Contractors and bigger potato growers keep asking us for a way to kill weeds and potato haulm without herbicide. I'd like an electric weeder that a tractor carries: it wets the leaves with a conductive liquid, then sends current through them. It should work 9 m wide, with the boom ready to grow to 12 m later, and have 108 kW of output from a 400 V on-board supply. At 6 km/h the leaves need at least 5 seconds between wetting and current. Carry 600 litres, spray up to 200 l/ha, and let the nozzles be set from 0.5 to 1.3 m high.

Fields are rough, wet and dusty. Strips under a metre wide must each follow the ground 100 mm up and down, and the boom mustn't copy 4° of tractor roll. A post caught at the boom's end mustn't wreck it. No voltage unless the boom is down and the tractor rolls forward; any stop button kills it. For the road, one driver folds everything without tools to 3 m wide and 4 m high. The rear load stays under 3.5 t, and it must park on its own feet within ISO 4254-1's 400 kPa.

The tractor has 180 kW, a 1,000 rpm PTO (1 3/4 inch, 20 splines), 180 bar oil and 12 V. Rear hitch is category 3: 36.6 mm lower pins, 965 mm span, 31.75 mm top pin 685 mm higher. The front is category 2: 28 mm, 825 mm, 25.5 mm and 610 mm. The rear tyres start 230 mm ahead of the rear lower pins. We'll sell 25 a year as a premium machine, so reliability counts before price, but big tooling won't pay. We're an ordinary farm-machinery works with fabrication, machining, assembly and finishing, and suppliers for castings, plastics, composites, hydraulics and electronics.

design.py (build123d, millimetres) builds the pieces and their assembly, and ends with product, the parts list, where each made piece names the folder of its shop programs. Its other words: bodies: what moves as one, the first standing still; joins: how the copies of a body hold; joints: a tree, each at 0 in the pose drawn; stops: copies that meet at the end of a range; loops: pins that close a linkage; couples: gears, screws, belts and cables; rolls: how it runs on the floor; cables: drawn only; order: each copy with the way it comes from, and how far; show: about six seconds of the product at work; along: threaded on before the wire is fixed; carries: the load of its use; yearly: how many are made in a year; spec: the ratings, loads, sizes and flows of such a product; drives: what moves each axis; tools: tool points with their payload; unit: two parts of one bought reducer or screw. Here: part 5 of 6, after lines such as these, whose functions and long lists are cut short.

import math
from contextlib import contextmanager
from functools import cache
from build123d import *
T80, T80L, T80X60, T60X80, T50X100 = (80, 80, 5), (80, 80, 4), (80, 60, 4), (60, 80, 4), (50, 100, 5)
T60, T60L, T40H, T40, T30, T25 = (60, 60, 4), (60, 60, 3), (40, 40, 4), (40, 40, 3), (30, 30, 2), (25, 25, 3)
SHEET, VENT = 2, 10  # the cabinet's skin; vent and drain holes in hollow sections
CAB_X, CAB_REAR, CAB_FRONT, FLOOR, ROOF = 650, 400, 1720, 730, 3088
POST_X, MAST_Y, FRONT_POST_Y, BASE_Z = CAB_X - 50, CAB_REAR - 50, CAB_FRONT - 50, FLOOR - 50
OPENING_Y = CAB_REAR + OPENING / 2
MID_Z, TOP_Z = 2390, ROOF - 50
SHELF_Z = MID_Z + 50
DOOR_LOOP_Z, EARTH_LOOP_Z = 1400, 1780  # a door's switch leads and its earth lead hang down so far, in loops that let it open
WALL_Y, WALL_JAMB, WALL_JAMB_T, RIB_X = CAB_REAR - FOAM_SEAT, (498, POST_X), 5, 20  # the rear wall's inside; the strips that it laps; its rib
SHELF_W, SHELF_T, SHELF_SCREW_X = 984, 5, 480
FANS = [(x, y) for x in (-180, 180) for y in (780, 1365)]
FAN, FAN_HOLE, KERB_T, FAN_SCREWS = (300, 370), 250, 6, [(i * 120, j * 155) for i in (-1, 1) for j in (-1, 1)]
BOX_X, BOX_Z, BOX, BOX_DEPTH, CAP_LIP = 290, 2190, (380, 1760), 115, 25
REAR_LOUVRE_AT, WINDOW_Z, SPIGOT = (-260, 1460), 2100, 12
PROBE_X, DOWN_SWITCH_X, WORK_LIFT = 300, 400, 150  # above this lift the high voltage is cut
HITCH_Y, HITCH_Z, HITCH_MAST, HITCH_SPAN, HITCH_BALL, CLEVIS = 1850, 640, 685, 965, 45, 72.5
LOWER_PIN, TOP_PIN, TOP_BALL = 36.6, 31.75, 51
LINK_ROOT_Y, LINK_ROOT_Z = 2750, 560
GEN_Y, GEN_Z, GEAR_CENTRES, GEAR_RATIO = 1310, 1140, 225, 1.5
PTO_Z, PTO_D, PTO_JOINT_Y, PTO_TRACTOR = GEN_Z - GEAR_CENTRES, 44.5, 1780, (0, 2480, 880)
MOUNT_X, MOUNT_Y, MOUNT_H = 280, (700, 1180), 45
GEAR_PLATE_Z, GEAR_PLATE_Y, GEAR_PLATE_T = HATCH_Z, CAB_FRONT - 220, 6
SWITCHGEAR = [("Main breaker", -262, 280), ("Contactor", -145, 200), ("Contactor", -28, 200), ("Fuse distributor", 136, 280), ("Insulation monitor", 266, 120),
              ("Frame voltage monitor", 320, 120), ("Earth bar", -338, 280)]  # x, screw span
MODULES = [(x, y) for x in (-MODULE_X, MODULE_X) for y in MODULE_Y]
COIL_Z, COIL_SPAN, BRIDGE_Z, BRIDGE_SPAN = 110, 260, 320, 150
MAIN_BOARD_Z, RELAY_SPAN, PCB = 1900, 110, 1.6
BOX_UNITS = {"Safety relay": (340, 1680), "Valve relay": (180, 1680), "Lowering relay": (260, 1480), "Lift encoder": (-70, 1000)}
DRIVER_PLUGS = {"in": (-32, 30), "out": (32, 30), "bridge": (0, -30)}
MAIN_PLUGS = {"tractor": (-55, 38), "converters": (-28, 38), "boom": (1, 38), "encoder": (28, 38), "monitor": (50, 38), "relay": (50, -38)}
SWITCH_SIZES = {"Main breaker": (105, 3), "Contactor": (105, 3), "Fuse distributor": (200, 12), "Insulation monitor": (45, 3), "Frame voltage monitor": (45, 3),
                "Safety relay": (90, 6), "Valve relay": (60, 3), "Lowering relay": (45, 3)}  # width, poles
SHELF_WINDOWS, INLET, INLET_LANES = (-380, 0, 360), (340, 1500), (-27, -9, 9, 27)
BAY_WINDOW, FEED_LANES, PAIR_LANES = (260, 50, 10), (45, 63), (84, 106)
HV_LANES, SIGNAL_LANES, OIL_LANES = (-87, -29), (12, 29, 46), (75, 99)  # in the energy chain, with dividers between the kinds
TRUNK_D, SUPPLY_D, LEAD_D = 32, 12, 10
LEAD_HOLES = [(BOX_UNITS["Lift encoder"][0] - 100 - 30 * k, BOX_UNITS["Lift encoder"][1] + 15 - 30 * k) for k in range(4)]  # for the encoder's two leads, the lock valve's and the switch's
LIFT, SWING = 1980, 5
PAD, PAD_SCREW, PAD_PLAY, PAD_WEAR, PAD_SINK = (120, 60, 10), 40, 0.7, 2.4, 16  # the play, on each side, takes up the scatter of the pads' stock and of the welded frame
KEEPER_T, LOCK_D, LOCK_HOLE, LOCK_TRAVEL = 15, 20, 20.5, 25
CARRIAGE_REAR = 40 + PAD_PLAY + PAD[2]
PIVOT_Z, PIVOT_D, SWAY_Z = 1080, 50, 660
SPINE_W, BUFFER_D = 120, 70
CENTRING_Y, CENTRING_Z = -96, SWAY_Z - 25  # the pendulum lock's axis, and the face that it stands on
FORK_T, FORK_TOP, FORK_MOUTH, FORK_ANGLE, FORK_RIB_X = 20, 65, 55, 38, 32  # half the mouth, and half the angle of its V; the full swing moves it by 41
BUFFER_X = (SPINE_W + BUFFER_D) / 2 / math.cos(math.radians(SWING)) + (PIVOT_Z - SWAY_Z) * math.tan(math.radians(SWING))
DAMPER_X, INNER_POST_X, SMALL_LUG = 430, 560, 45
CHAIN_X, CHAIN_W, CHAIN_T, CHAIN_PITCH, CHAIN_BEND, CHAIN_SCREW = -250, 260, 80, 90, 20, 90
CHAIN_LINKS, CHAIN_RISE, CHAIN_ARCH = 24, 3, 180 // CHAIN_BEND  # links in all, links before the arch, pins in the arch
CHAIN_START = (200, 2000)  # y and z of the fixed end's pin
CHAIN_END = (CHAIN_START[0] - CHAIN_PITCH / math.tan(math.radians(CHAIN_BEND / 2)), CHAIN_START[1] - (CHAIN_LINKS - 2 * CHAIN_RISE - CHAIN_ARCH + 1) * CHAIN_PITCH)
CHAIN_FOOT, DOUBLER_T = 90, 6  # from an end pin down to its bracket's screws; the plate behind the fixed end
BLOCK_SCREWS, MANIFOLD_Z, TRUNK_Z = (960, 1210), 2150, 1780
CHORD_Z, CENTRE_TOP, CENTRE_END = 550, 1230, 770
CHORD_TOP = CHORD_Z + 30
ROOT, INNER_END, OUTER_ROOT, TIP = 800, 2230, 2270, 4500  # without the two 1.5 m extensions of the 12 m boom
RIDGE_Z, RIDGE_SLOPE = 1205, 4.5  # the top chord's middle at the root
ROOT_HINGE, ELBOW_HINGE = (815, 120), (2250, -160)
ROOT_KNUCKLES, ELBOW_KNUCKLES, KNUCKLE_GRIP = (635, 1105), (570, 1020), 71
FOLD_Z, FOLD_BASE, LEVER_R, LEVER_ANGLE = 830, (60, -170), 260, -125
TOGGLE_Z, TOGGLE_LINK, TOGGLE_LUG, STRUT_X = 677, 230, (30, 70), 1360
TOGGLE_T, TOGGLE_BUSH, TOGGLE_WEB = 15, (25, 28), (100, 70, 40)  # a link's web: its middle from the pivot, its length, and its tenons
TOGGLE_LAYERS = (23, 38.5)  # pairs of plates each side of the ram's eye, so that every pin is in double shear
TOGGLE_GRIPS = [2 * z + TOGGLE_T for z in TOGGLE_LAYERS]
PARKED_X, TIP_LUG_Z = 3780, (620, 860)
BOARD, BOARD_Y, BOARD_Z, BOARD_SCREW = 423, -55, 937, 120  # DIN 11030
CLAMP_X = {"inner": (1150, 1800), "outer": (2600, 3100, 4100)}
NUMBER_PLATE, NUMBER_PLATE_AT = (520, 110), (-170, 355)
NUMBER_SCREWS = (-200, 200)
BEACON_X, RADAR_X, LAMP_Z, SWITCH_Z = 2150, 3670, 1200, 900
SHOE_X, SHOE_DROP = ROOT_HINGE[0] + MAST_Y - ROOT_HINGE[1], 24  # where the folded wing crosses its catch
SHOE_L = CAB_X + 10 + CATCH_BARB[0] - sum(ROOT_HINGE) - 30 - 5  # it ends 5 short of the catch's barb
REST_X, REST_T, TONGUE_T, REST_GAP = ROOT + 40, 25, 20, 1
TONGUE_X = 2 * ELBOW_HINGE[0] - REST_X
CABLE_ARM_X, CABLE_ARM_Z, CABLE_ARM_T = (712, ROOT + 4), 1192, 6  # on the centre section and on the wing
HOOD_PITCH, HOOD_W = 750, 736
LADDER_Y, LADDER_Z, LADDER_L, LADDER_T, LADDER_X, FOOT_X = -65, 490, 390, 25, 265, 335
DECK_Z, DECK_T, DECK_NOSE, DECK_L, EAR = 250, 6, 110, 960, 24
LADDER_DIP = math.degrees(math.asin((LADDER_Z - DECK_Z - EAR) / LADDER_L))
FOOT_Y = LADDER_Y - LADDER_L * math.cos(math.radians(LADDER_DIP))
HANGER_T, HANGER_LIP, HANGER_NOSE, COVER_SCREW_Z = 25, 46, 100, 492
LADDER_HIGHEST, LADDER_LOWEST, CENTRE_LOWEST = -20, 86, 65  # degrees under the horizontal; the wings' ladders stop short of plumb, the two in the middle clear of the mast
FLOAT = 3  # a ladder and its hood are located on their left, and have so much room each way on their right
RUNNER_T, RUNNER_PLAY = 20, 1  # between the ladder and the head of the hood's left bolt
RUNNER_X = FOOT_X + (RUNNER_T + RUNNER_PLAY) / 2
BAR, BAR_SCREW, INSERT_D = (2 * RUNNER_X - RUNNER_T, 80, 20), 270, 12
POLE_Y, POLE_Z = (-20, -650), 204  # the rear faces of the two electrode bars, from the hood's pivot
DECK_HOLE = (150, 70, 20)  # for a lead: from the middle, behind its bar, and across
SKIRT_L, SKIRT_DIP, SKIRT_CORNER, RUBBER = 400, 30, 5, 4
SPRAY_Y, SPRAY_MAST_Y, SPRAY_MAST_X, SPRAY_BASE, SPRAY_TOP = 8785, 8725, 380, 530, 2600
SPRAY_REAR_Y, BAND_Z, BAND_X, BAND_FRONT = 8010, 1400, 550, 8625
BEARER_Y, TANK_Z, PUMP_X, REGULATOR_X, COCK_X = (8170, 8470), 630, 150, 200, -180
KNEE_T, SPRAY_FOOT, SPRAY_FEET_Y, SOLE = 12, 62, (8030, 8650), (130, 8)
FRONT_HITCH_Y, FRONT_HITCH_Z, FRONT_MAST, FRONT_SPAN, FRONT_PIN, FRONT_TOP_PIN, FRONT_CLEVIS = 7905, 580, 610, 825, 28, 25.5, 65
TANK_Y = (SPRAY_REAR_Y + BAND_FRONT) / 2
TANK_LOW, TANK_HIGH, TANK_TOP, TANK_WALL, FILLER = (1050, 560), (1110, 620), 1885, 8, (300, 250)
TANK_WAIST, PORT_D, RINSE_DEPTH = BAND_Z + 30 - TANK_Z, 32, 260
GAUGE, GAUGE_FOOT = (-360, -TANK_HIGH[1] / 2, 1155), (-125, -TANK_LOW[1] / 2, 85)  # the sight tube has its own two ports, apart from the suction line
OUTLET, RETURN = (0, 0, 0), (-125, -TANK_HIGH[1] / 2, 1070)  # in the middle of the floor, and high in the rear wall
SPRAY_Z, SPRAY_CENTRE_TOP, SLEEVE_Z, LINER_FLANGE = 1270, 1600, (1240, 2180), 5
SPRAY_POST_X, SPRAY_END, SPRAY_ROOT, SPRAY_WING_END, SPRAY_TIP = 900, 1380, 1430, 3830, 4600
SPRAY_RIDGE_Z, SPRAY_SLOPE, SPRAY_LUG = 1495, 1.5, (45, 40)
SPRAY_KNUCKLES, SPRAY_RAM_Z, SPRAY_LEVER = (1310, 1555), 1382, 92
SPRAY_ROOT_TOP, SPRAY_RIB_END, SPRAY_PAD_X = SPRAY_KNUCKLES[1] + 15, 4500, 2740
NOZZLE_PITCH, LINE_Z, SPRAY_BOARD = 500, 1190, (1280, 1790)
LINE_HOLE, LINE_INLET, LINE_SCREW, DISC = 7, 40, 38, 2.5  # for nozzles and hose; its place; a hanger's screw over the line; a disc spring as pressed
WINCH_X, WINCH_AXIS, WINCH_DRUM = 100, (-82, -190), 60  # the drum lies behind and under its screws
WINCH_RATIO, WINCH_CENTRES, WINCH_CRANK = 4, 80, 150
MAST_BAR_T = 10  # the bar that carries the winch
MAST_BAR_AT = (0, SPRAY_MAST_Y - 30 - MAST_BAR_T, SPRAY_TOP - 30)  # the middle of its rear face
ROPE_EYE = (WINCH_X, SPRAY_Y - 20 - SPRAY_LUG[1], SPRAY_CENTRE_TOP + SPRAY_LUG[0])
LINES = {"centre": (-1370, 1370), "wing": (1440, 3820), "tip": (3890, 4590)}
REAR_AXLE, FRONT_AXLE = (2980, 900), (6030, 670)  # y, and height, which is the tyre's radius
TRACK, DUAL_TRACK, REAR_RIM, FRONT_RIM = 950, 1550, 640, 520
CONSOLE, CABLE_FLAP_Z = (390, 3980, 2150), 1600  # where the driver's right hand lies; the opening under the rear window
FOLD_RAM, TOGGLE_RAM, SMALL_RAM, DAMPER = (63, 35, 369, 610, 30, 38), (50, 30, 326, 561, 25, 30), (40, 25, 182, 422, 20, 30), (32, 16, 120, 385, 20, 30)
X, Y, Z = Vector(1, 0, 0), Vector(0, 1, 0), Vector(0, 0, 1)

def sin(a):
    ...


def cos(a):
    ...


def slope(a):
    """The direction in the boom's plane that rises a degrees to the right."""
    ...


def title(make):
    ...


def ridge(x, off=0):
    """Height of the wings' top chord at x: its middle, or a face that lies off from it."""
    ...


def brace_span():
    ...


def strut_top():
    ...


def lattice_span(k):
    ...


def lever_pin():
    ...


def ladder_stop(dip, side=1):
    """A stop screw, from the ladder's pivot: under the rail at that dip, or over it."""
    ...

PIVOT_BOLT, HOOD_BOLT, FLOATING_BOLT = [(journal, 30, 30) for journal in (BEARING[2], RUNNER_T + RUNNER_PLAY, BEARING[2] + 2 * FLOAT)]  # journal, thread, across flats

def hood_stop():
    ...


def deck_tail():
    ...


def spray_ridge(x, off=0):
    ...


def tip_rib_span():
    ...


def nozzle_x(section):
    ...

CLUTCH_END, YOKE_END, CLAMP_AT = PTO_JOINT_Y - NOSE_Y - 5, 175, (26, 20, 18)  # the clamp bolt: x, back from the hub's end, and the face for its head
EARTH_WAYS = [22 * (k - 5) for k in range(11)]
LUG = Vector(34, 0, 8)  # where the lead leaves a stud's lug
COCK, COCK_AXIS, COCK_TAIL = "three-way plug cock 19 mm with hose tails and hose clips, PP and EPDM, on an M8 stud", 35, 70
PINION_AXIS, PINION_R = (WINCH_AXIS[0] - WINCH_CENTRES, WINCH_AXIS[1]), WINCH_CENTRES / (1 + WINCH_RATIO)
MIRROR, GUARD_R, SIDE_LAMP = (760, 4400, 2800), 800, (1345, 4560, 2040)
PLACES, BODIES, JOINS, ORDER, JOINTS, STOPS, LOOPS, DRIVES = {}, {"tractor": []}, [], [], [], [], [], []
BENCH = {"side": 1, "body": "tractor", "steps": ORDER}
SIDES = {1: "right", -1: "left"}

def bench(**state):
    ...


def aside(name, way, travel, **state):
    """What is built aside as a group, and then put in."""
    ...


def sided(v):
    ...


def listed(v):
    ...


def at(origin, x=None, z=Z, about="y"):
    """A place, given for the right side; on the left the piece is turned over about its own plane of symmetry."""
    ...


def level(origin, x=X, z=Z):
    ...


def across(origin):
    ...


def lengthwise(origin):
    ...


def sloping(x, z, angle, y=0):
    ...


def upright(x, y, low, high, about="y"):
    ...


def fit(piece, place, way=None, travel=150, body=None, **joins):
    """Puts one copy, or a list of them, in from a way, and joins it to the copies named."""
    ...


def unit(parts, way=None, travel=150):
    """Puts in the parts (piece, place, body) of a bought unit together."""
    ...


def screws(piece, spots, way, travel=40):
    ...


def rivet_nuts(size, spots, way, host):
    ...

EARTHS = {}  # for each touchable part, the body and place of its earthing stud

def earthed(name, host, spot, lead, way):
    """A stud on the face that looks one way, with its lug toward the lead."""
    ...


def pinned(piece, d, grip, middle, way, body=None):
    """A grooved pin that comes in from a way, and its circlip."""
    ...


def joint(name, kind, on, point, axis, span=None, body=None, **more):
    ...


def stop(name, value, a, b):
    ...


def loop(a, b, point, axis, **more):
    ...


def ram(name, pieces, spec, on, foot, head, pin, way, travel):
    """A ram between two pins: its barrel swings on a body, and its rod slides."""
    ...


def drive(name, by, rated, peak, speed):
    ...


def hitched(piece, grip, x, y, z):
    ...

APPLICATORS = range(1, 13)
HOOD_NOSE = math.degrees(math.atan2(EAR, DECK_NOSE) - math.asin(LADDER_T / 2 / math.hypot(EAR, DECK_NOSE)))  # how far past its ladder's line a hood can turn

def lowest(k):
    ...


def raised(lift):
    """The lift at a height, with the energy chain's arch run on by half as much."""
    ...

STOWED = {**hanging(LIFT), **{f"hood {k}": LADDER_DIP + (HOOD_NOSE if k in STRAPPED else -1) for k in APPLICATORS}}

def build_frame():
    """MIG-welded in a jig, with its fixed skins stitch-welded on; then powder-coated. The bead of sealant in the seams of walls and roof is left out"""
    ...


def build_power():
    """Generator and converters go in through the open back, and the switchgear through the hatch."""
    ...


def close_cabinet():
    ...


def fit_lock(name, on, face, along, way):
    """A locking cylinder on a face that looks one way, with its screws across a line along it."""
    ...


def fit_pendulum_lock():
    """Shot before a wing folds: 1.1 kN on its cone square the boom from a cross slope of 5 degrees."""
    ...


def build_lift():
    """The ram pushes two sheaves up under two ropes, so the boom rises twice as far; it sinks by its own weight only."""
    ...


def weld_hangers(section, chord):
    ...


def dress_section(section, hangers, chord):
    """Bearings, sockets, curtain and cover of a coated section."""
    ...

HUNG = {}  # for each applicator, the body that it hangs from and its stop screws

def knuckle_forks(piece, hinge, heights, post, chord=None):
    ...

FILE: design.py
def build_centre():
    with aside("centre section", -Y, 600, body="centre"):
        low, high = CHORD_TOP, CENTRE_TOP - 80
        bottom = fit("Centre bottom chord", at((0, 0, CHORD_Z), X))
        ends = fit("Centre end post", [upright(s * (CENTRE_END - 40), 0, low, high) for s in SIDES], Z, weld=bottom)
        posts = fit("Centre inner post", [upright(s * INNER_POST_X, 0, low, high) for s in SIDES], Z, weld=bottom)
        spines = fit("Spine plate", [across((0, j * 30, PIVOT_Z)) for j in SIDES], Z, weld=bottom)
        webs = fit("Spine web", [lengthwise((s * (SPINE_W / 2 - 5), 0, (low + high) / 2)) for s in SIDES], Z, 600, weld=[bottom, *spines])
        top = fit("Centre top chord", at((0, 0, CENTRE_TOP - 40), X), Z, weld=ends + posts + spines + webs)
        fit("Fold ram bracket", [level((0, 0, FOLD_Z + j * (KNUCKLE_GRIP / 2 - 7.5))) for j in SIDES], -Y, weld=spines[1])
        fit("Small lug", [across((s * DAMPER_X, j * 21, high - SMALL_LUG)) for s in SIDES for j in SIDES], -Z, weld=top)
        for s, post in zip(SIDES, ends):
            with bench(side=s):
                knuckle_forks("Root fork lug", ROOT_HINGE, ROOT_KNUCKLES, post)
                fit("Cable arm", lengthwise((CABLE_ARM_X[0], -40, CABLE_ARM_Z)), -Y, weld=top)
        hangers = weld_hangers("centre", bottom)
        ribs = fit("Fork rib", [lengthwise((s * FORK_RIB_X, (CENTRING_Y + FORK_T / 2 - 40) / 2, CHORD_Z)) for s in SIDES], -Y, weld=bottom)
        fit("Centring fork", across((0, CENTRING_Y, CHORD_Z)), -Y, weld=ribs)
        earthed("centre", top, (-300, -40, CENTRE_TOP - 40), -X, -Y)
        for j, spine in zip(SIDES, spines):
            fit("Pendulum bush", at((0, j * 40, PIVOT_Z), z=Y * j), Y * j, 40, press=spine)
        dress_section("centre", hangers, bottom)
        number = Vector(NUMBER_PLATE_AT[0], HANGER_NOSE, NUMBER_PLATE_AT[1])
        fit("Number plate", across(number - Y * 0.5), -Y, 400)
        screws("Panel screw", [number + Vector(x, -1, 0) for x in NUMBER_SCREWS], -Y)
        screws("Lock nut m6", [number + Vector(x, RUBBER, 0) for x in NUMBER_SCREWS], Y)
        for (s, side), post in zip(SIDES.items(), posts):
            with bench(side=s):
                for z, host in zip(BLOCK_SCREWS, (post, top)):
                    rivet_nuts(8, [(INNER_POST_X, -40, z)], -Y, host)
                eye, stud = (DAMPER_X, 0, high - SMALL_LUG), (DAMPER_X, 0, SWAY_Z)
                ram(f"{side} damper", ("Damper tube", "Damper rod"), DAMPER, "centre", eye, stud, Y, [-Z * 52, -Y * 300], 0)
                pinned("Small pin", 20, 52, eye, -Y)
                loop(f"{side} damper rod", "carriage", stud, Y)
                fit("Valve block" if s > 0 else "Junction box", at((INNER_POST_X, -40, sum(BLOCK_SCREWS) / 2), X, -Y, "x"), -Y)
                screws("Long screw m8", [(INNER_POST_X, -48, z) for z in BLOCK_SCREWS], -Y)
    with bench(body="carriage"):
        fit("Circlip 50", at((0, -44.45, PIVOT_Z), z=-Y), -Y, 20)
        screws("Circlip 20", [(s * DAMPER_X, -15.95, SWAY_Z) for s in SIDES], -Y, 20)
        buffers = screws("Buffer", [(s * BUFFER_X, CARRIAGE_REAR - 0.5, SWAY_Z) for s in SIDES], -Y, 120)
        with aside("keeper", -Y, 200):
            face = Vector(0, -CARRIAGE_REAR - KEEPER_T, SWAY_Z)
            keeper = fit("Keeper", across(face + Y * KEEPER_T / 2))
            fit("Lock bracket", level((0, CENTRING_Y, CENTRING_Z - KEEPER_T / 2)), -Y, weld=keeper)
            fit_pendulum_lock()
            fit("Wear pad", at((0, PAD[2] - CARRIAGE_REAR, SWAY_Z), X, Y), Y)
            screws("Pad screw", [(i * PAD_SCREW, PAD[2] - CARRIAGE_REAR - PAD_WEAR, SWAY_Z) for i in SIDES], Y)
        screws("Keeper bolt", [face + X * s * BUFFER_X for s in SIDES], -Y)
    # Free at full height, the skirts next to the mast brush its rails from 2.5 degrees on; they are drawn stiff
    joint("pendulum", "hinge", "carriage", (0, 0, PIVOT_Z), Y, (-SWING, SWING), "centre", after=raised(540), holds_by="load")
    for s, buffer in zip(SIDES, buffers):
        stop("pendulum", -s * SWING, spines[0], buffer)


def hang_chain():
    pin, heading, on = Vector(CHAIN_X, *CHAIN_START), 0, "frame"
    place = lambda: at(pin, X, (0, -cos(heading), -sin(heading)))
    parts = [("Chain fixed end", place(), on)]
    for k in range(CHAIN_LINKS):
        bent = CHAIN_BEND * (CHAIN_RISE <= k < CHAIN_RISE + CHAIN_ARCH)
        heading += bent
        joint(f"chain {k}", "hinge", on, pin, X, (-2 - bent, 30 - bent), limp=True)
        parts.append(("Outer chain link" if k % 2 else "Inner chain link", place(), on := f"chain {k}"))
        pin += Vector(0, -sin(heading), cos(heading)) * CHAIN_PITCH
    unit(parts + [("Chain moving end", place(), "carriage")], -Y, 800)
    loop(on, "carriage", pin, X)
    for (y, z), body in ((CHAIN_END, "carriage"), (CHAIN_START, "frame")):
        with bench(body=body):
            screws("Short bolt m10", [(CHAIN_X + i * CHAIN_SCREW, y + CHAIN_T / 2 - 8, z - CHAIN_FOOT) for i in SIDES], -Y, 25)


def bush_eyes(eyes, hinge, heights):
    for eye, z in zip(eyes, heights):
        fit("Hinge bush", at((*hinge, z - 11.5), z=-Z), -Z, 35, press=eye)


def on_ridge(x, off=30, y=0):
    return Vector(x, y, ridge(x)) + slope(90 - RIDGE_SLOPE) * off


def fit_clamps(section, chord):
    rivet_nuts(6, [on_ridge(x) for x in CLAMP_X[section] + (BEACON_X,) * (section == "inner")], slope(90 - RIDGE_SLOPE), chord)
    fit("Pipe clamp", [at(on_ridge(x), slope(-RIDGE_SLOPE), slope(90 - RIDGE_SLOPE)) for x in CLAMP_X[section]], slope(90 - RIDGE_SLOPE), 50)


def build_wing(side):
    inner, outer = f"{side} inner wing", f"{side} outer wing"
    post = lambda piece, x, chord: fit(piece, upright(x, 0, CHORD_TOP, ridge(x, -30)), Z, weld=chord)
    gx, gy = ELBOW_HINGE
    near, far = [Vector(x + i * TOGGLE_LUG[0], -30 - TOGGLE_LUG[1], 0) for x, i in ((INNER_END - 30, -1), (OUTER_ROOT + 30, 1))]
    knee = Vector(gx, near.Y - math.sqrt(TOGGLE_LINK ** 2 - (gx - near.X) ** 2), TOGGLE_Z)
    foot, lever = Vector(STRUT_X + TOGGLE_LUG[0], near.Y, TOGGLE_Z), Vector(*lever_pin(), FOLD_Z)
    rest = Vector(REST_X, gy, ridge(TONGUE_X) - TONGUE_T / 2 - REST_GAP - REST_T)
    with aside(inner, X, 400, body=inner):
        bottom = fit("Inner bottom chord", at(((ROOT + INNER_END) / 2, 0, CHORD_Z), X))
        posts = [post("Root post", ROOT + 40, bottom), post("Elbow post", INNER_END - 30, bottom)]
        strut = fit("Ram strut", upright(STRUT_X, 0, CHORD_TOP, strut_top()), Z, weld=bottom)
        fit("Inner brace", sloping(*brace_span()[0], brace_span()[1]), -Y, weld=posts + [strut])
        top = fit("Inner top chord", sloping((ROOT + INNER_END) / 2, ridge((ROOT + INNER_END) / 2), -RIDGE_SLOPE), Z, weld=posts)
        eyes = fit("Root eye lug", [level((*ROOT_HINGE, z + 1)) for z in ROOT_KNUCKLES], Y, weld=posts[0])
        fit("Fold lever", [level(lever + Z * j * (KNUCKLE_GRIP / 2 - 7.5)) for j in SIDES], -Y, weld=posts[0])
        knuckle_forks("Elbow fork lug", ELBOW_HINGE, ELBOW_KNUCKLES, posts[1], bottom)
        fit("Toggle lug", [level(near + Z * (TOGGLE_Z + j * TOGGLE_LAYERS[1])) for j in SIDES], -Y, weld=posts[1])
        fit("Toggle lug", [level(foot + Z * j * TOGGLE_LAYERS[0], -X, -Z) for j in SIDES], -Y, weld=strut)
        fit("Catch shoe", at((SHOE_X, -30 - SHOE_L / 2, ridge(SHOE_X) - SHOE_DROP), Y), -Y, weld=top)
        fit("Cable arm", lengthwise((CABLE_ARM_X[1], -30, CABLE_ARM_Z)), -Y, weld=top)
        fit("Wing rest", at(rest + Z * REST_T / 2, X, Z, "x"), -Y, weld=posts[0])
        hangers = weld_hangers("inner", bottom)
        earthed(inner, top, on_ridge(1600, 0, -30), -slope(-RIDGE_SLOPE), -Y)
        bush_eyes(eyes, ROOT_HINGE, ROOT_KNUCKLES)
        dress_section("inner", hangers, bottom)
        fit_clamps("inner", top)
        unit([(piece, at(on_ridge(BEACON_X), X), None) for piece in ("Beacon stem", "Beacon lens")], slope(90 - RIDGE_SLOPE), 50)
        rivet_nuts(8, [(ROOT, 0, SWITCH_Z)], -X, posts[0])
        screws("Fold switch", [(ROOT, 0, SWITCH_Z)], -X)
        fit_lock(f"{side} wing lock", inner, rest, Y, -Z)
    for z in ROOT_KNUCKLES:
        pinned("Hinge pin", 30, KNUCKLE_GRIP, (*ROOT_HINGE, z), Z, "centre")
    by = ram(f"{side} fold ram", ("Fold barrel", "Fold rod"), FOLD_RAM, "centre", (*FOLD_BASE, FOLD_Z), lever, Z, -Y, 400)
    pinned("Hinge pin", 30, KNUCKLE_GRIP, (*FOLD_BASE, FOLD_Z), Z, "centre")
    pinned("Hinge pin", 30, KNUCKLE_GRIP, lever, Z, inner)
    joint(f"{side} inner fold", "hinge", "centre", (*ROOT_HINGE, FOLD_Z), Z, (0, 90), inner, after={**STOWED, f"{side} outer fold": 90})
    loop(f"{side} fold ram rod", inner, lever, Z)
    drive(f"{side} inner fold", by, 5000, 6500, 8)

    with aside(outer, X, 400, body=outer):
        bottom = fit("Outer bottom chord", at(((OUTER_ROOT + TIP) / 2, 0, CHORD_Z), X))
        root = post("Outer root post", OUTER_ROOT + 30, bottom)
        tip = fit("Tip post", at((TIP - 30, 0, (CHORD_TOP + BOARD_Z + BOARD) / 2), Z, Y), Z, weld=bottom)
        middle = (OUTER_ROOT + TIP - 60) / 2
        top = fit("Outer top chord", sloping(middle, ridge(middle), -RIDGE_SLOPE), Z, weld=[root, tip])
        for k, nth in enumerate(("First", "Second", "Third", "Fourth")):
            fit(f"{nth} lattice bar", sloping(*lattice_span(k)[0], lattice_span(k)[1]), -Y, weld=[bottom, top])
        eyes = [fit("Elbow eye lug", level((gx, gy, z + 1), -X, -Z), -Y, weld=root if z > CHORD_TOP else bottom) for z in ELBOW_KNUCKLES]
        fit("Toggle lug", [level(far + Z * (TOGGLE_Z + j * TOGGLE_LAYERS[0]), -X, -Z) for j in SIDES], -Y, weld=root)
        up, along = slope(90 - RIDGE_SLOPE), slope(-RIDGE_SLOPE)
        parked = [on_ridge(PARKED_X, 0, -30 - SMALL_LUG) + along * d for d in (0, SMALL_RAM[3])]
        fit("Small lug", [level(p + up * j * 21, along, up) for p in parked for j in SIDES], -Y, weld=top)
        fit("Small lug", [level((TIP - 30, 30 + SMALL_LUG, z), -X) for z in TIP_LUG_Z], Y, weld=tip)  # the hinge of the tip extension
        fit("Board bracket", lengthwise((TIP - 10, -30, BOARD_Z + BOARD / 2)), -Y, weld=tip)
        fit("Wing tongue", at((TONGUE_X, gy, ridge(TONGUE_X)), -X, -Z, "x"), -Y, weld=top)
        hangers = weld_hangers("outer", bottom)
        earthed(outer, top, on_ridge(2720, 0, -30), -along, -Y)
        bush_eyes(eyes, ELBOW_HINGE, ELBOW_KNUCKLES)
        if side == "left":
            rivet_nuts(10, [(RADAR_X, 0, CHORD_TOP)], Z, bottom)
            fit("Speed radar", at((RADAR_X, 0, CHORD_TOP), X, about="x"), [Z * 19.5, Y * 300])
        dress_section("outer", hangers, bottom)
        fit_clamps("outer", top)
        unit([(piece, at(parked[0], along, up), None) for piece in ("Small barrel", "Small rod")], -Y)  # the extension's ram, parked; the cocks that shut its pipes are left out
        for p in parked:
            pinned("Small pin", 20, 52, p, up)
        fit("Warning board", lengthwise((TIP - 6, BOARD_Y - BOARD / 2, BOARD_Z + BOARD / 2)), X)
        screws("Panel screw", [(TIP - 5, BOARD_Y - 25, BOARD_Z + BOARD / 2 + j * BOARD_SCREW) for j in SIDES], X)
        rivet_nuts(8, [(TIP - 30, 30, LAMP_Z)], Y, tip)
        fit("Tail lamp", at((TIP - 30, 30, LAMP_Z), X, Y), Y)
        rivet_nuts(8, [(OUTER_ROOT, 0, SWITCH_Z)], -X, root)
        screws("Fold switch", [(OUTER_ROOT, 0, SWITCH_Z)], -X)
    for z in ELBOW_KNUCKLES:
        pinned("Hinge pin", 30, KNUCKLE_GRIP, (gx, gy, z), Z, inner)
    links = f"{side} inner toggle link", f"{side} outer toggle link"
    for link, on, pivot, web, layer in zip(links, (inner, outer), (near + Z * TOGGLE_Z, far + Z * TOGGLE_Z), ("Inner link web", "Outer link web"), TOGGLE_LAYERS):
        along = (knee - pivot).normalized()
        with aside(link, [X * (pivot.X - gx) / 2, -Y * 400], 0, body=link):
            middle = fit(web, at(pivot + along * TOGGLE_WEB[0], along, along.cross(Z)))
            cheeks = [fit("Toggle link", level(pivot + Z * j * layer, along), Z * j, weld=middle) for j in SIDES]
            for j, cheek in zip(SIDES, cheeks):
                fit("Link bush", [at(p + Z * j * (layer - TOGGLE_T / 2), z=Z * j) for p in (pivot, knee)], Z * j, 20, press=cheek)
        pinned("Link pin", 25, TOGGLE_GRIPS[1], pivot, Z, on)
        joint(link, "hinge", on, pivot, Z)
    by = ram(f"{side} toggle ram", ("Toggle barrel", "Toggle rod"), TOGGLE_RAM, inner, foot, knee, Z, -Y, 300)
    pinned("Toggle pin", 25, TOGGLE_GRIPS[0], foot, Z, inner)
    pinned("Link pin", 25, TOGGLE_GRIPS[1], knee, Z, links[0])
    joint(f"{side} outer fold", "hinge", inner, (gx, gy, FOLD_Z), -Z, (0, 180), outer, after={**STOWED, f"{side} inner fold": 60})
    loop(links[1], links[0], knee, Z)
    loop(f"{side} toggle ram rod", links[0], knee, Z)
    drive(f"{side} outer fold", by, 1100, 1300, 16)


def pivot_bolts(locating, journal, middle, half, ladder):
    fit(locating, at(middle - X * (half + journal), z=-X), -X, 60, ladder)
    fit("Floating bolt", at(middle + X * (half - FLOAT + FLOATING_BOLT[0]), z=X), X, 62, ladder)


def build_applicator(k):
    x, ladder, hood = (k - 6.5) * HOOD_PITCH, f"ladder {k}", f"hood {k}"
    pivot, top = Vector(x, FOOT_Y, DECK_Z + EAR), Vector(x, LADDER_Y, LADDER_Z)
    down, out = Vector(0, -cos(SKIRT_DIP), -sin(SKIRT_DIP)), Vector(0, -sin(SKIRT_DIP), cos(SKIRT_DIP))
    tail = pivot + Vector(0, *deck_tail()) + down * 46
    way_out = [-Y * 28, Vector(0, -300, -180), -Z * 100]
    with aside(f"applicator {k}", -Y, 1500, body=hood):
        deck = fit("Deck", level(pivot - Z * (EAR + DECK_T / 2)))
        runners = fit("Runner", [lengthwise(pivot + X * i * RUNNER_X) for i in SIDES], -Z, weld=deck)  # hot-gas welds
        poles = [Vector(x, FOOT_Y + y, POLE_Z) for y in POLE_Y]
        bars = fit("Cross bar", [across(p + Y * BAR[2] / 2) for p in poles], -Z, 300, weld=[deck, *runners])
        fit("Skirt bar", level(tail - out * BAR[2] / 2, X, out), down, weld=runners)
        for p, bar in zip(poles, bars):
            fit("Insert nut", [at(p + Vector(i * BAR_SCREW, BAR[2], 0), z=Y) for i in SIDES], [Y * 25, -Z * 300], press=bar)
        fit("Tongue comb", [at(p, X) for p in poles], -Z, 300)
        fit("Busbar", [across(p - Y * 3) for p in poles], way_out)
        fit("Cable lug", [at(p + Vector(BAR_SCREW, -5, 0), -X, -Y) for p in poles], way_out)
        fit("Hood screw", [at(p + Vector(i * BAR_SCREW, -5 - (i > 0), 0), z=-Y) for p in poles for i in SIDES], way_out)
        fit("Lead bush", [at((x + DECK_HOLE[0], p.Y - DECK_HOLE[1], DECK_Z)) for p in poles], Z, 20, snap=deck)
        fit("Skirt", level(tail + out * RUBBER / 2, X, out), out)
        screws("Cover bolt", [tail + out * RUBBER + X * i * BAR_SCREW for i in (-1, 0, 1)], out)
        catch = screws("Stop screw", [pivot + Vector(RUNNER_T / 2 - RUNNER_X, *hood_stop())], X)[0]
        link = fit("Ladder", level(top - X * FLOAT / 2, X, (0, -sin(LADDER_DIP), cos(LADDER_DIP))), (top - pivot).normalized(), body=ladder)
        pivot_bolts("Hood bolt", HOOD_BOLT[0], pivot, FOOT_X, ladder)
    pivot_bolts("Pivot bolt", PIVOT_BOLT[0], top, LADDER_X, ladder)
    on, heads = HUNG[k]
    with bench(body=on):
        over = screws("Stop screw", [top + Vector(-LADDER_X, *ladder_stop(LADDER_HIGHEST, -1))], X)[0]
    swing = LADDER_HIGHEST - LADDER_DIP, lowest(k) - LADDER_DIP
    joint(ladder, "hinge", on, top, X, swing, holds_by="load")
    joint(hood, "hinge", ladder, pivot, X, (LADDER_DIP - 90, LADDER_DIP + HOOD_NOSE), holds_by="load")
    stop(ladder, swing[0], link, over)
    stop(ladder, swing[1], link, heads[0])
    stop(hood, LADDER_DIP - 90, link, catch)
    stop(hood, LADDER_DIP + HOOD_NOSE, link, deck)


def hang_line(section, chord):
    (a, b), under = LINES[section], LINE_Z - T25[1] / 2
    fit("Line tab", [lengthwise((x, SPRAY_Y, LINE_Z + LINE_SCREW)) for x in (a + 4, b - 4)], -Z, weld=chord)
    with aside(f"line of the {BENCH['body']}", -Z, 150):
        line = fit(f"{section.capitalize()} spray line", at(((a + b) / 2, SPRAY_Y, LINE_Z), -X, -Z))
        fit("Line hanger", [lengthwise((x, SPRAY_Y, LINE_Z)) for x in (a - 2.5, b + 2.5)], Z, weld=line)
        fit("Hose tail", at((a + LINE_INLET, SPRAY_Y, under), z=-Z), -Z, weld=line)
        nozzles = [at((x, SPRAY_Y, under), X, -Z) for x in nozzle_x(section)]
        fit("Nozzle", nozzles, -Z, 40)
        fit("Nozzle strap", nozzles, Z, 40, clamp=line)  # its screws go into the nozzle's saddle
    for x, way in ((a - 5, -X), (b + 5, X)):
        screws("Cap screw m8", [(x, SPRAY_Y, LINE_Z + LINE_SCREW)], way)


def build_spray_wing(side):
    wing, tip, lug = f"{side} spray wing", f"{side} spray tip", SPRAY_LUG
    hinge = Vector(SPRAY_END - 20 + lug[0], SPRAY_Y - 20 - lug[1], 0)
    elbow = Vector(SPRAY_WING_END - 20 + lug[0], SPRAY_Y - 20 - lug[1], SPRAY_RAM_Z)  # behind the boom, so that a post folds the tip back
    foot, lever = Vector(SPRAY_POST_X, SPRAY_Y - 20 - SMALL_LUG, SPRAY_RAM_Z), hinge + Vector(SPRAY_LEVER, -SPRAY_LEVER, SPRAY_RAM_Z)
    low = SPRAY_Z + 20
    with aside(wing, X, 300, body=wing):
        middle = (SPRAY_ROOT + SPRAY_WING_END) / 2
        chord = fit("Spray wing chord", at((middle, SPRAY_Y, SPRAY_Z), X))
        root = fit("Spray root post", upright(SPRAY_ROOT + 20, SPRAY_Y, low, SPRAY_ROOT_TOP), Z, weld=chord)
        end = fit("Spray end post", upright(SPRAY_WING_END - 20, SPRAY_Y, low, low + 170), Z, weld=chord)
        top = fit("Spray wing ridge", sloping(middle, spray_ridge(middle), -SPRAY_SLOPE, SPRAY_Y), Z, weld=[root, end])
        fit("Zigzag", at((SPRAY_ROOT, SPRAY_Y, SPRAY_Z), X), Y, weld=[chord, top])
        fit("Spray knuckle", [level(hinge + Z * z, -X, -Z) for z in SPRAY_KNUCKLES], -Y, weld=root)
        fit("Spray lever", [level(lever + Z * j * 21) for j in SIDES], -Y, weld=root)
        fit("Spray end plate", across((SPRAY_WING_END, SPRAY_Y + 22, SPRAY_Z)), Y, weld=[chord, end])
        fit("Spray lug", level(elbow - Z * 10), -Y, weld=end)
        hang_line("wing", chord)
        fit("Ridge pad", sloping(SPRAY_PAD_X, spray_ridge(SPRAY_PAD_X), -SPRAY_SLOPE, SPRAY_Y), Z, 50, glue=top)
    for z in SPRAY_KNUCKLES:
        pinned("Spray hinge pin", 20, 32, hinge + Z * z, Z, "spray centre")
    by = ram(f"{side} spray ram", ("Small barrel", "Small rod"), SMALL_RAM, "spray centre", foot, lever, Z, -Y, 200)
    pinned("Small pin", 20, 52, foot, Z, "spray centre")
    pinned("Small pin", 20, 52, lever, Z, wing)
    joint(f"{side} spray fold", "hinge", "spray centre", hinge + Z * SPRAY_RAM_Z, -Z, (0, 90), wing)
    loop(f"{side} spray ram rod", wing, lever, Z)
    drive(f"{side} spray fold", by, 800, 1000, 8)
    with aside(tip, X, 300, body=tip):
        arm = fit("Spray tip chord", at(((SPRAY_WING_END + SPRAY_TIP) / 2, SPRAY_Y, SPRAY_Z), X))
        post = fit("Spray end post", upright(elbow.X + lug[0], SPRAY_Y, low, low + 170), Z, weld=arm)
        eye = fit("Spray lug", level(elbow, -X, -Z), -Y, weld=post)
        fit("Spray tip rib", at((sum(tip_rib_span()) / 2, SPRAY_Y, low + T30[1] / 2), X), Z, weld=[arm, post])
        hang_line("tip", arm)
    with bench(body=wing):
        spring = fit("Disc spring", at(elbow + Z * 5), Z, 60)  # the nut sets it to 6 kN: the tip holds 27 N m, and gives way to a post
        fit("Tip hinge bolt", at(elbow + Z * (5 + DISC)), Z, 70)
        fit("Lock nut m20", at(elbow - Z * 15, z=-Z), -Z, 40)
    shut = 180 + 2 * math.degrees(math.atan2(lug[1], SPRAY_TIP - elbow.X))
    joint(f"{side} spray tip fold", "hinge", wing, elbow, -Z, (0, shut), tip, holds_by=[spring, eye])
    for value in (0, shut):
        stop(f"{side} spray tip fold", value, arm, chord)


def build_sprayer():
    base, rear = SPRAY_BASE, SPRAY_REAR_Y
    beam = fit("Tank bearer", at((0, rear, TANK_Z - 50), X))
    runners = fit("Spray runner", [at((s * SPRAY_MAST_X, (rear + SPRAY_MAST_Y) / 2 - 30, base - T60X80[1] / 2), Y) for s in SIDES], -Z, weld=beam)
    bearers = fit("Tank bearer", [at((0, y, TANK_Z - 50), X) for y in BEARER_Y], Z, weld=runners)
    uprights = fit("Spray upright", [upright(s * SPRAY_MAST_X, rear, TANK_Z, BAND_Z - 20) for s in SIDES], Z, weld=beam)
    posts = [fit("Band post", upright(s * SPRAY_MAST_X, BAND_FRONT, base, BAND_Z - 20), Z, weld=runner) for s, runner in zip(SIDES, runners)]
    masts = [fit("Spray mast", upright(s * SPRAY_MAST_X, SPRAY_MAST_Y, base - T60X80[1], SPRAY_TOP), Y, weld=runner) for s, runner in zip(SIDES, runners)]
    link = fit("Top link beam", at((0, rear, FRONT_HITCH_Z + FRONT_MAST), X), -Y, weld=uprights)
    band = [fit("Band rail", at((0, rear, BAND_Z), X), Z, weld=uprights), fit("Band rail", at((0, BAND_FRONT, BAND_Z), -X), Z, weld=posts)]
    fit("Band side", [at((s * BAND_X, TANK_Y, BAND_Z), Y) for s in SIDES], Z, weld=band)
    fit("Front lower lug", [lengthwise((s * x, FRONT_HITCH_Y, FRONT_HITCH_Z)) for s in SIDES for x in (FRONT_SPAN / 2 - 7.5, FRONT_SPAN / 2 + FRONT_CLEVIS + 7.5)], -Y, weld=beam)
    for s, runner, post in zip(SIDES, runners, uprights):
        fit("Knee plate", lengthwise((s * (SPRAY_MAST_X - 30 - KNEE_T / 2), rear - 25, base)), [-Z * 20 - Y * 20, -Y * 700], weld=[beam, runner, post, *bearers])
        for y in SPRAY_FEET_Y:
            low = base - T60X80[1] - SPRAY_FOOT
            foot = fit("Spray foot", upright(s * SPRAY_MAST_X, y, low, low + SPRAY_FOOT), -Z, weld=runner)
            fit("Spray sole", level((s * SPRAY_MAST_X, y, low - SOLE[1] / 2)), -Z, weld=foot)
    fit("Front top lug", [lengthwise((s * (TOP_BALL / 2 + 8.5), FRONT_HITCH_Y, FRONT_HITCH_Z + FRONT_MAST)) for s in SIDES], -Y, weld=link)
    pump, valves = Vector(PUMP_X, rear, TANK_Z), Vector(REGULATOR_X, rear - 25, FRONT_HITCH_Z + FRONT_MAST)
    rivet_nuts(8, [pump + X * i * 60 for i in SIDES], Z, beam)
    rivet_nuts(8, [valves + X * i * 60 for i in SIDES], -Y, link)
    for rail, y, way in zip(band, (rear - 20, BAND_FRONT + 20), (-Y, Y)):
        rivet_nuts(8, [(0, y, BAND_Z)], way, rail)
    for s, mast in zip(SIDES, masts):
        rivet_nuts(8, [(s * SPRAY_MAST_X, SPRAY_MAST_Y - 30, SPRAY_TOP - 30)], -Y, mast)
    fit("Spray pump", at(pump, X), -Y, 300)
    screws("Long screw m8", [pump + Vector(i * 60, 0, 8) for i in SIDES], Z, 30)
    fit("Spray regulator", at(valves, Z, -Y), -Y)
    screws("Long screw m8", [valves + Vector(i * 60, -8, 0) for i in SIDES], -Y, 120)
    cock = Vector(COCK_X, rear - 25, TANK_Z - 50)
    rivet_nuts(8, [cock], -Y, beam)
    parts = unit([("Drain cock", at(cock, X, -Y), None), ("Drain lever", at(cock, X, -Y), "drain")], -Y)
    joint("drain", "hinge", "tractor", cock - Y * COCK_AXIS, Y, (0, 90), holds_by=parts)
    for value in (0, 90):
        stop("drain", value, *parts)
    tank = fit("Tank", at((0, TANK_Y, TANK_Z), X), Z, 2000, rests=bearers)
    for port, way in ((OUTLET, -Z), (RETURN, -Y)):
        fit("Tank port", at(Vector(0, TANK_Y, TANK_Z) + Vector(port), z=way), way, 60, snap=tank)
    fit("Gauge port", [at(Vector(0, TANK_Y, TANK_Z) + Vector(port), z=-Y) for port in (GAUGE, GAUGE_FOOT)], -Y, 60, snap=tank)
    for piece, s in (("Tank lid", -1), ("Rinse lid", 1)):
        fit(piece, at((s * FILLER[0], TANK_Y, TANK_TOP), X), Z, RINSE_DEPTH + 30, snap=tank)
    fit("Tank strap", at((0, TANK_Y, BAND_Z), X), Z, 700)
    for y, way in ((rear - 23, -Y), (BAND_FRONT + 23, Y)):
        screws("Long screw m8", [(0, y, BAND_Z)], way)
    with aside("spray centre", Z, 1500, body="spray centre"):
        chords = [fit("Spray centre chord", at((0, SPRAY_Y, SPRAY_Z), X))]
        sleeves = fit("Spray sleeve", [upright(s * SPRAY_MAST_X, SPRAY_MAST_Y, *SLEEVE_Z) for s in SIDES], -Y, weld=chords)
        fit("Sleeve rung", at((0, SPRAY_MAST_Y, SLEEVE_Z[1] - 30), X), -Y, weld=sleeves)
        chords.append(fit("Spray centre chord", at((0, SPRAY_Y, SPRAY_CENTRE_TOP), X), Y, weld=sleeves))
        for s in SIDES:
            with bench(side=s):
                near, end = fit("Spray centre post", [upright(x, SPRAY_Y, SPRAY_Z + 20, SPRAY_CENTRE_TOP - 20) for x in (SPRAY_POST_X, SPRAY_END - 20)], Y, weld=chords)
                fit("Small lug", [level((SPRAY_POST_X, SPRAY_Y - 20 - SMALL_LUG, SPRAY_RAM_Z + j * 21)) for j in SIDES], -Y, weld=near)
                fit("Spray knuckle", [level((SPRAY_END - 20 + SPRAY_LUG[0], SPRAY_Y - 20 - SPRAY_LUG[1], z + j * 11)) for z in SPRAY_KNUCKLES for j in SIDES], -Y, weld=end)
                fit("Board stand", across((SPRAY_BOARD[0], SPRAY_Y, SPRAY_BOARD[1] + 25)), Z, weld=chords[1])
        fit("Spray lug", level(ROPE_EYE, Z, -X), -Y, weld=chords[1])  # the eye for the winch's rope stands on edge, in the plane of the pull
        liners = [fit("Sleeve liner", at((s * SPRAY_MAST_X, SPRAY_MAST_Y, z), Y, way), way, 100, press=sleeve) for s, sleeve in zip(SIDES, sleeves) for z, way in zip(SLEEVE_Z, (-Z, Z))]
        hang_line("centre", chords[0])
        fit("Warning board", [level((s * SPRAY_BOARD[0], SPRAY_Y - 4, SPRAY_BOARD[1] + BOARD / 2), -Z, Y) for s in SIDES], -Y)
        screws("Panel screw", [(s * SPRAY_BOARD[0] + i * BOARD_SCREW, SPRAY_Y - 5, SPRAY_BOARD[1] + 25) for s in SIDES for i in SIDES], -Y)
    bar = Vector(MAST_BAR_AT)
    top = fit("Spray mast bar", across(bar + Y * MAST_BAR_T / 2), -Y)
    screws("Long screw m8", [bar + X * s * SPRAY_MAST_X for s in SIDES], -Y)
    drum, pinion = bar + Vector(WINCH_X, *WINCH_AXIS), bar + Vector(WINCH_X, *PINION_AXIS)
    winch = unit([("Winch frame", at(bar + X * WINCH_X, X), None), ("Winch crank", at(pinion, -Z, X), "winch crank"), ("Winch drum", at(drum, Z, X), "winch")], -Y)
    screws("Cap screw m8", [bar + Vector(WINCH_X + i * 35, -8, 0) for i in SIDES], -Y)
    travel = base - SLEEVE_Z[0] + LINER_FLANGE, SPRAY_TOP - 60 - SLEEVE_Z[1] - LINER_FLANGE
    joint("winch crank", "hinge", "tractor", pinion, X, [-WINCH_RATIO * v / ROPE for v in travel[::-1]], holds_by=winch[:2])
    joint("winch", "hinge", "tractor", drum, X)
    joint("spray lift", "slide", "tractor", (0, SPRAY_MAST_Y, SPRAY_CENTRE_TOP), Z, travel, "spray centre")
    stop("spray lift", travel[0], liners[0], runners[0])
    stop("spray lift", travel[1], liners[1], top)
    for s, side in SIDES.items():
        with bench(side=s):
            build_spray_wing(side)


ROPE = math.pi * (WINCH_DRUM + 5) / 360  # mm of lift for a degree of the winch


def drive_up_tractor():
    origin, root = at((0, 0, 0), X), Vector(0, LINK_ROOT_Y, LINK_ROOT_Z)
    parts = [(f"Tractor {name}", origin, None) for name in ("chassis", "bonnet", "cab", "glazing", "roof")]
    parts += [("Tractor beacon", at((-600, 3270, 3215)), None), ("Lower links", at(root, X), "lower links"), ("Top link", at(root + Z * HITCH_MAST, X), "top link")]
    parts += [("Tractor stub", at(PTO_TRACTOR, X), "tractor pto")]
    for s, side in SIDES.items():
        with bench(side=s):
            rear, front = f"{side} rear wheel", f"{side} front wheel"
            hub = lambda x, axle: at((x, *axle), Y * s, X)
            parts += [("Tractor rear wing", at((880, 0, 0), X, about="x"), None), ("Tractor tail lamp", at((880, 0, 0), X, about="x"), None), ("Tractor mirror", at(MIRROR, X), None),
                      ("Tractor hand rail", at(Y * SIDE_LAMP[1], X), None), ("Tractor side lamp", at(SIDE_LAMP, X), None),
                      ("Tractor mudguard", lengthwise((TRACK, *FRONT_AXLE)), None),
                      ("Rear wheel", hub(TRACK, REAR_AXLE), rear), ("Rear tyre", hub(TRACK, REAR_AXLE), rear), ("Rear tyre", hub(DUAL_TRACK, REAR_AXLE), rear),
                      *[(f"Front {name}", hub(TRACK, FRONT_AXLE), front) for name in ("wheel", "tyre", "hub")]]
            joint(rear, "hinge", "tractor", (TRACK, *REAR_AXLE), X)
            joint(front, "hinge", "tractor", (TRACK, *FRONT_AXLE), X)
    unit(parts)
    fit("Cab stop box", at(CONSOLE, X), [Z * 20, -Y * 300, Z * (CABLE_FLAP_Z - 60 - CONSOLE[2]), -Y * 1500])
    joint("hitch", "hinge", "tractor", root, -X, (-15, 30), "lower links", after=raised(900))
    joint("hitch pins", "hinge", "lower links", (0, HITCH_Y, HITCH_Z), X, body="frame")
    joint("top link", "hinge", "tractor", root + Z * HITCH_MAST, X)
    loop("top link", "frame", (0, HITCH_Y, HITCH_Z + HITCH_MAST), X)
    joint("tractor pto", "hinge", "tractor", Vector(PTO_TRACTOR) + Y * 240, Y)
    drive("hitch", ["Tractor chassis-1", "Lower links-1"], 63000, 80000, 10)
    drive("tractor pto", ["Tractor chassis-1", "Tractor stub-1"], 1500, 2000, 6000)
    for n, side in enumerate(SIDES.values(), 1):
        drive(f"{side} rear wheel", ["Tractor chassis-1", f"Rear wheel-{n}"], 20000, 30000, 700)

def fit_pto_shaft():
    near, far = Vector(0, PTO_JOINT_Y, PTO_Z), Vector(PTO_TRACTOR)
    along = (near - far).normalized()
    up = X.cross(along) * -1
    with aside("pto shaft", Y, 500):
        ends = at(near, X, -Z), at(far, -X, -Z)
        clutch, yoke, *_ = unit([("Pto clutch", ends[0], "pto"), ("Pto yoke", ends[1], "tractor pto"), ("Pto cross", at(far, X, up), "front cross"),
                                 ("Pto outer half", at(far, up, X), "pto tube"), ("Pto inner half", at(near, up, -X), "pto telescope"), ("Pto cross", at(near, X, up), "rear cross")])
    JOINS.extend([[clutch, "Gearbox input-1", "clamp"], [yoke, "Tractor stub-1", "clamp"]])
    joint("front cross", "hinge", "tractor pto", far, X)
    joint("pto tube", "hinge", "front cross", far, up)
    joint("pto telescope", "slide", "pto tube", (near + far) / 2, along, (-160, 60))
    joint("rear cross", "hinge", "pto telescope", near, up)
    for s in SIDES:
        loop("rear cross", "pto", near + X * s * 50, X)
    return ends


def plan():
    drive_up_tractor()
    with aside("rear unit", -Y, 1000, body="frame"):
        build_frame()
        build_power()
        close_cabinet()
        build_lift()
        build_centre()
        hang_chain()
        for s, side in SIDES.items():
            with bench(side=s):
                build_wing(side)
        for k in APPLICATORS:
            build_applicator(k)
        hubs = fit_pto_shaft()
    for place, end, body in zip(hubs, (CLUTCH_END, YOKE_END), ("pto", "tractor pto")):  # from below, each through its stub's groove
        fit("Clamp bolt", place * Location((CLAMP_AT[0], end - CLAMP_AT[1], CLAMP_AT[2])), -Z, 300, body)
    with aside("sprayer", Y, 1000):
        build_sprayer()
    for s in SIDES:
        with bench(side=s, body="frame"):
            hitched("Lower link pin", CLEVIS + 40, (HITCH_SPAN + CLEVIS) / 2, HITCH_Y, HITCH_Z)
        with bench(side=s):
            hitched("Front link pin", FRONT_CLEVIS + 30, (FRONT_SPAN + FRONT_CLEVIS) / 2, FRONT_HITCH_Y, FRONT_HITCH_Z)
    with bench(body="frame"):
        hitched("Top link pin", 93, 0, HITCH_Y, HITCH_Z + HITCH_MAST)
    with bench(side=-1):
        hitched("Front top pin", 83, 0, FRONT_HITCH_Y, FRONT_HITCH_Z + FRONT_MAST)


def copies(make):
    piece = make()
    return [place * piece for place in PLACES[title(make)]]


# ================================================================ cables, hoses and pipes
CABLES, CORE, PIPE = [], "black rubber", "zinc steel"
PLUG_SEAT = 6  # a lead ends in its header, so far above the board


def cable(d, body, *way, finish=CORE, reach=400):
    """Runs through points with rounded corners; a name among them is the body that the next ones are tied to, a number how far the next corners are rounded."""
    corners = []
    for item in way:
        if isinstance(item, str):
            body = item
        elif isinstance(item, int):
            reach = item
        elif not corners or (Vector(item) - corners[-1][1]).length > 1:
            corners.append((body, Vector(item), reach))
    runs = [b[1] - a[1] for a, b in zip(corners, corners[1:])]
    room = [run.length / (1 if k in (0, len(runs) - 1) else 2) for k, run in enumerate(runs)]
    points = [(*corners[0][:2], runs[0])]
    for k, (on, corner, most) in enumerate(corners[1:-1]):
        cut = min(room[k], room[k + 1], most)
        turn = [(on, corner - runs[k].normalized() * cut, runs[k]), (on, corner + runs[k + 1].normalized() * cut, runs[k + 1])]
        points += [(on, corner, runs[k])] if runs[k].get_angle(runs[k + 1]) < 1 else turn
    points.append((*corners[-1][:2], runs[-1]))
    kept = [p for p, before in zip(points, [None] + points) if before is None or (p[1] - before[1]).length > 0.5]
    CABLES.append({"d": d, "finish": finish, "through": [[on, [round(c, 1) for c in sided(p)], listed(way.normalized())] for on, p, way in kept]})


def through_chain(lane):
    """From the rear wall's window up into the energy chain, link by link, and out at its moving end."""
    x = CHAIN_X + lane
    way = [(x, CHAIN_START[0], TRUNK_Z)]
    for k in range(CHAIN_LINKS):
        way += [f"chain {k}", PLACES["Outer chain link" if k % 2 else "Inner chain link"][k // 2].position + X * lane]
    return way + ["carriage", (x, *CHAIN_END)]


def terminal(index, pole, end):
    """On the switchgear plate: unit, pole, and upper or lower end."""
    piece, x, span = SWITCHGEAR[index]
    w, poles = SWITCH_SIZES[piece]
    return Vector(x + (pole + 0.5 - poles / 2) * (w - 10) / poles, GEAR_PLATE_Y + 35, GEAR_PLATE_Z + end * (span / 2 - 29))


def under_plate(end):
    """From inside the cabinet under the switchgear plate, and up to a terminal."""
    return [(end.X, GEAR_PLATE_Y - 120, GEAR_PLATE_Z - 290), (end.X, end.Y, GEAR_PLATE_Z - 290), end]


def shelf_window(k):
    return OPENING_Y + SHELF_WINDOWS[k % 6 // 2]


def driver_plug(k, name):
    (x, y), (u, v) = MODULES[k], DRIVER_PLUGS[name]
    return Vector(x - u, y + 40 + PCB + PLUG_SEAT, SHELF_Z + SHELF_T + BRIDGE_Z + v)


def to_aisle(k, name):
    """From a driver board's bus plug through the rack's cheek, to the aisle between the rows."""
    plug = driver_plug(k, name)
    y = plug.Y + (26 if name == "in" else 38)
    return [plug, (plug.X, y, plug.Z), (math.copysign(140, plug.X), y, plug.Z + 8)]


def from_controller(name):
    """From a plug of the controller board up, and through the window into the cabinet."""
    plug = Vector(BOX_X + MAIN_PLUGS[name][0], WALL_Y - 10 - PCB - PLUG_SEAT, MAIN_BOARD_Z + MAIN_PLUGS[name][1])
    return [plug, plug - Y * 60, (plug.X, plug.Y - 60, WINDOW_Z), (plug.X, WALL_Y + 90, WINDOW_Z)]


def relay_terminal(piece, pole, end=1):
    (x, z), (w, poles) = BOX_UNITS[piece], SWITCH_SIZES[piece]
    return Vector(x + (pole % poles + 0.5 - poles / 2) * (w - 10) / poles, WALL_Y - SHEET - 35, z + end * (RELAY_SPAN / 2 - 29))


def from_relay(n):
    top, x, z = relay_terminal("Safety relay", n), 362 + 6 * n, WINDOW_Z - 20
    return [top, top + Z * 70, (x, top.Y, top.Z + 140), (x, top.Y, z), (x, WALL_Y + 90, z)]


def from_valve_relay(pole):
    top = relay_terminal("Valve relay", pole)
    return [top, (top.X, top.Y, WINDOW_Z), (top.X, WALL_Y + 160, WINDOW_Z)]


def out_to_mast(k):
    """Down inside the rear wall, and out through one of its grommets."""
    x, z = LEAD_HOLES[k]
    return [(40, 500 + 8 * k, 1900), (x, 500 + 8 * k, 1700), (x, 470, z), (x, WALL_Y - 35, z)]


def from_tractor(n):
    """From the tractor's sockets, with slack for the hitch, in through the front wall."""
    x = INLET[0] + INLET_LANES[n]
    return [(x - 60, 2880, 1400), 300, (x - 60, 2550, 1420), "frame", (x, 2200, 1150), 110, (x, 1950, INLET[1]), (x, CAB_FRONT - 170, INLET[1]), 60]


def wire_power():
    box = Vector(0, GEN_Y - 590, GEN_Z + 350)
    for pole, colour in enumerate(("#5a3524 plastic", "black plastic", "grey plastic")):
        start, end = box + Vector(16 * cos(120 * pole), 16 * sin(120 * pole), -58), terminal(0, pole, -1)
        cable(16, "frame", start, (start.X, start.Y, 1640), (end.X, end.Y, 1640), end, finish=colour, reach=90)
        for k, side in enumerate((1, -1, 1)):
            a, b = terminal(k, pole, side), terminal(k + 1, pole + 2 * (k == 2), side)
            y, z = a.Y + 22 * (pole - 1), GEAR_PLATE_Z + side * 260  # the three bows lean apart
            cable(16, "frame", a, (a.X, y, z), (b.X, y, z), b, finish=colour, reach=70)
    for k, (x, y) in enumerate(MODULES):
        s, base, start = math.copysign(1, x), Vector(x, y, SHELF_Z + SHELF_T), terminal(3, k, -1)
        lane, window = s * FEED_LANES[k % 2], shelf_window(k)
        feed, out = base + Vector(-s * 62, 18, BRIDGE_Z + 27), base + Vector(-s * 82, 45, COIL_Z + 93)
        cable(11, "frame", start, start - Z * 110, (lane, 1440, 1680), (lane, window, 2100), (lane, window, 2600), (lane, feed.Y, feed.Z), feed, reach=90)
        cable(10, "frame", base + Vector(0, 16, BRIDGE_Z - 42), base + Vector(0, 16, COIL_Z + 85))
        gland = Vector(CHAIN_X - 110 + 20 * k, WALL_Y + 175, MANIFOLD_Z + 40 * s)
        lane = s * PAIR_LANES[k % 2]
        cable(14, "frame", out, (lane, out.Y, out.Z), (lane, window, 2520), (lane, window, 2230), gland + Y * 110, gland, finish="#e06a1c plastic", reach=70)
        gate = driver_plug(k, "bridge")
        cable(5, "frame", gate, gate + Y * 35, gate + Vector(45, 35, -45), gate + Vector(45, -25, -45), gate + Vector(45, -25, -12))
    chain = [*range(6), *range(11, 5, -1)]  # forward along the left row, and back along the right
    for before, k in zip(chain, chain[1:]):
        cable(6, "frame", *to_aisle(before, "out"), *to_aisle(k, "in")[::-1], finish="#6a3d9a plastic", reach=22)
    for k, (x, y) in enumerate(FANS):
        start, lane, window = terminal(3, 8 + k, 1), INLET_LANES[k], OPENING_Y + SHELF_WINDOWS[2]
        cable(8, "frame", start, start + Z * 130, (lane, window, 2250), 36, (lane, window, 2968), (x, y, 2968), (x, y, ROOF + SHEET + KERB_T + 60), reach=70)
    a, b = terminal(4, 1, 1), terminal(3, 6, 1)
    cable(8, "frame", a, (a.X, a.Y, GEAR_PLATE_Z + 250), (b.X, b.Y, GEAR_PLATE_Z + 250), b, reach=60)
    for lane in HV_LANES:
        x = CHAIN_X + lane
        cable(TRUNK_D, "frame", (x, CAB_REAR + 110, MANIFOLD_Z - 102), 100, (x, CAB_REAR + 110, TRUNK_Z), *through_chain(lane), 400, (x, CHAIN_END[0], 780), "centre",
              (x - 290, -270, 780), (x - 290, -170, sum(BLOCK_SCREWS) / 2 - 102))


def lug(name):
    """The last points of a lead to an earthing stud."""
    body, place = EARTHS[name]
    return [body] + [sided((place * Location(LUG + p)).position) for p in (Vector(70, 0, 25), X * 30, -X * 4)]


def wire_earths():
    """The bar is screwed to the bare frame; the trunks' screens and earth cores carry it on to the boom."""
    green, x = "#7fb02a plastic", SWITCHGEAR[-1][1]
    ways = [[(-300, GEN_Y - 250, 1500), (-300, GEN_Y - 250, GEN_Z), (-233, GEN_Y - 250, GEN_Z)], under_plate(terminal(4, 0, -1)), under_plate(terminal(5, 0, -1)),
            [(CHAIN_X - 200, 620, 2100), (CHAIN_X - 200, CAB_REAR + 80, MANIFOLD_Z), (CHAIN_X - 138, CAB_REAR + 80, MANIFOLD_Z)],
            [(-470, 600, 2200), *lug("rear wall")],
            *[[(s * 500, 1000, 2220), (s * 500, 560, 2220), (s * 500, 560, EARTH_LOOP_Z), *lug(f"{side} door")] for s, side in SIDES.items()],
            *[[(s * INLET_LANES[3], OPENING_Y, 2230), (s * INLET_LANES[3], OPENING_Y, MID_Z), (s * 60, 1058, MID_Z), (s * 572, 1058, MID_Z), (s * 572, 1058, 2700),
               *lug(f"{side} panel")] for s, side in SIDES.items()],
            [(INLET_LANES[1], OPENING_Y, 2000), (INLET_LANES[1], OPENING_Y, 2500), *lug("shelf")], lug("hatch")]
    for k, (z, way) in enumerate(zip(EARTH_WAYS, ways)):
        start, lane, low = Vector(x, GEAR_PLATE_Y + 12, GEAR_PLATE_Z + z), x - 60 - 12 * k, GEAR_PLATE_Z - 250
        down = [(lane, start.Y + 70, start.Z), (lane, start.Y + 70, low), (lane, GEAR_PLATE_Y - 120, low)] * (way is not ways[-1])
        cable(8 if k else 12, "frame", start, start + Y * 70, *down, *way, finish=green, reach=40)
    top = Vector(-INNER_POST_X, -90, sum(BLOCK_SCREWS) / 2 + 100)
    cable(8, "centre", top + X * 100, top + Vector(100, 0, 50), *lug("centre"), finish=green, reach=30)
    for s, side in SIDES.items():
        with bench(side=s):
            for n, (wing, end) in enumerate((("inner", 1450), ("outer", 2470))):
                gland = Vector(s * (-INNER_POST_X + s * (118 + 12 * n)), -55, top.Z - 200)
                cable(8, "centre", gland, (gland.X, gland.Y, 895), *[(620, -55, 895)] * (s > 0), *along_wing(side, 10 + n, end)[:-1], *lug(f"{side} {wing} wing"), finish=green, reach=110)
    start, eye = lug("ground")[:0:-1], Vector(PROBE_X, FRONT_POST_Y, BASE_Z - 120)
    cable(14, "frame", *start[:2], start[1] + Vector(0, -80, -40), (-MOUNT_X, 1450, 10), (-MOUNT_X, 1000, 10), finish=PIPE, reach=200)  # the chain that drags on the soil
    cable(10, "frame", eye - Z * 8, eye - Z * 150, (eye.X, 1450, 10), (eye.X, 1000, 10), finish=PIPE, reach=200)  # the insulated chain that senses the soil's potential
    probe, lane = terminal(5, 2, -1), INLET[0] + INLET_LANES[3]
    cable(SUPPLY_D, "frame", probe, probe - Z * 300, (lane, probe.Y, INLET[1]), (lane, CAB_FRONT + 70, INLET[1]), (eye.X, CAB_FRONT + 40, 1200), (eye.X, CAB_FRONT + 40, eye.Z), eye + Y * 8,
          finish="#e06a1c plastic", reach=60)
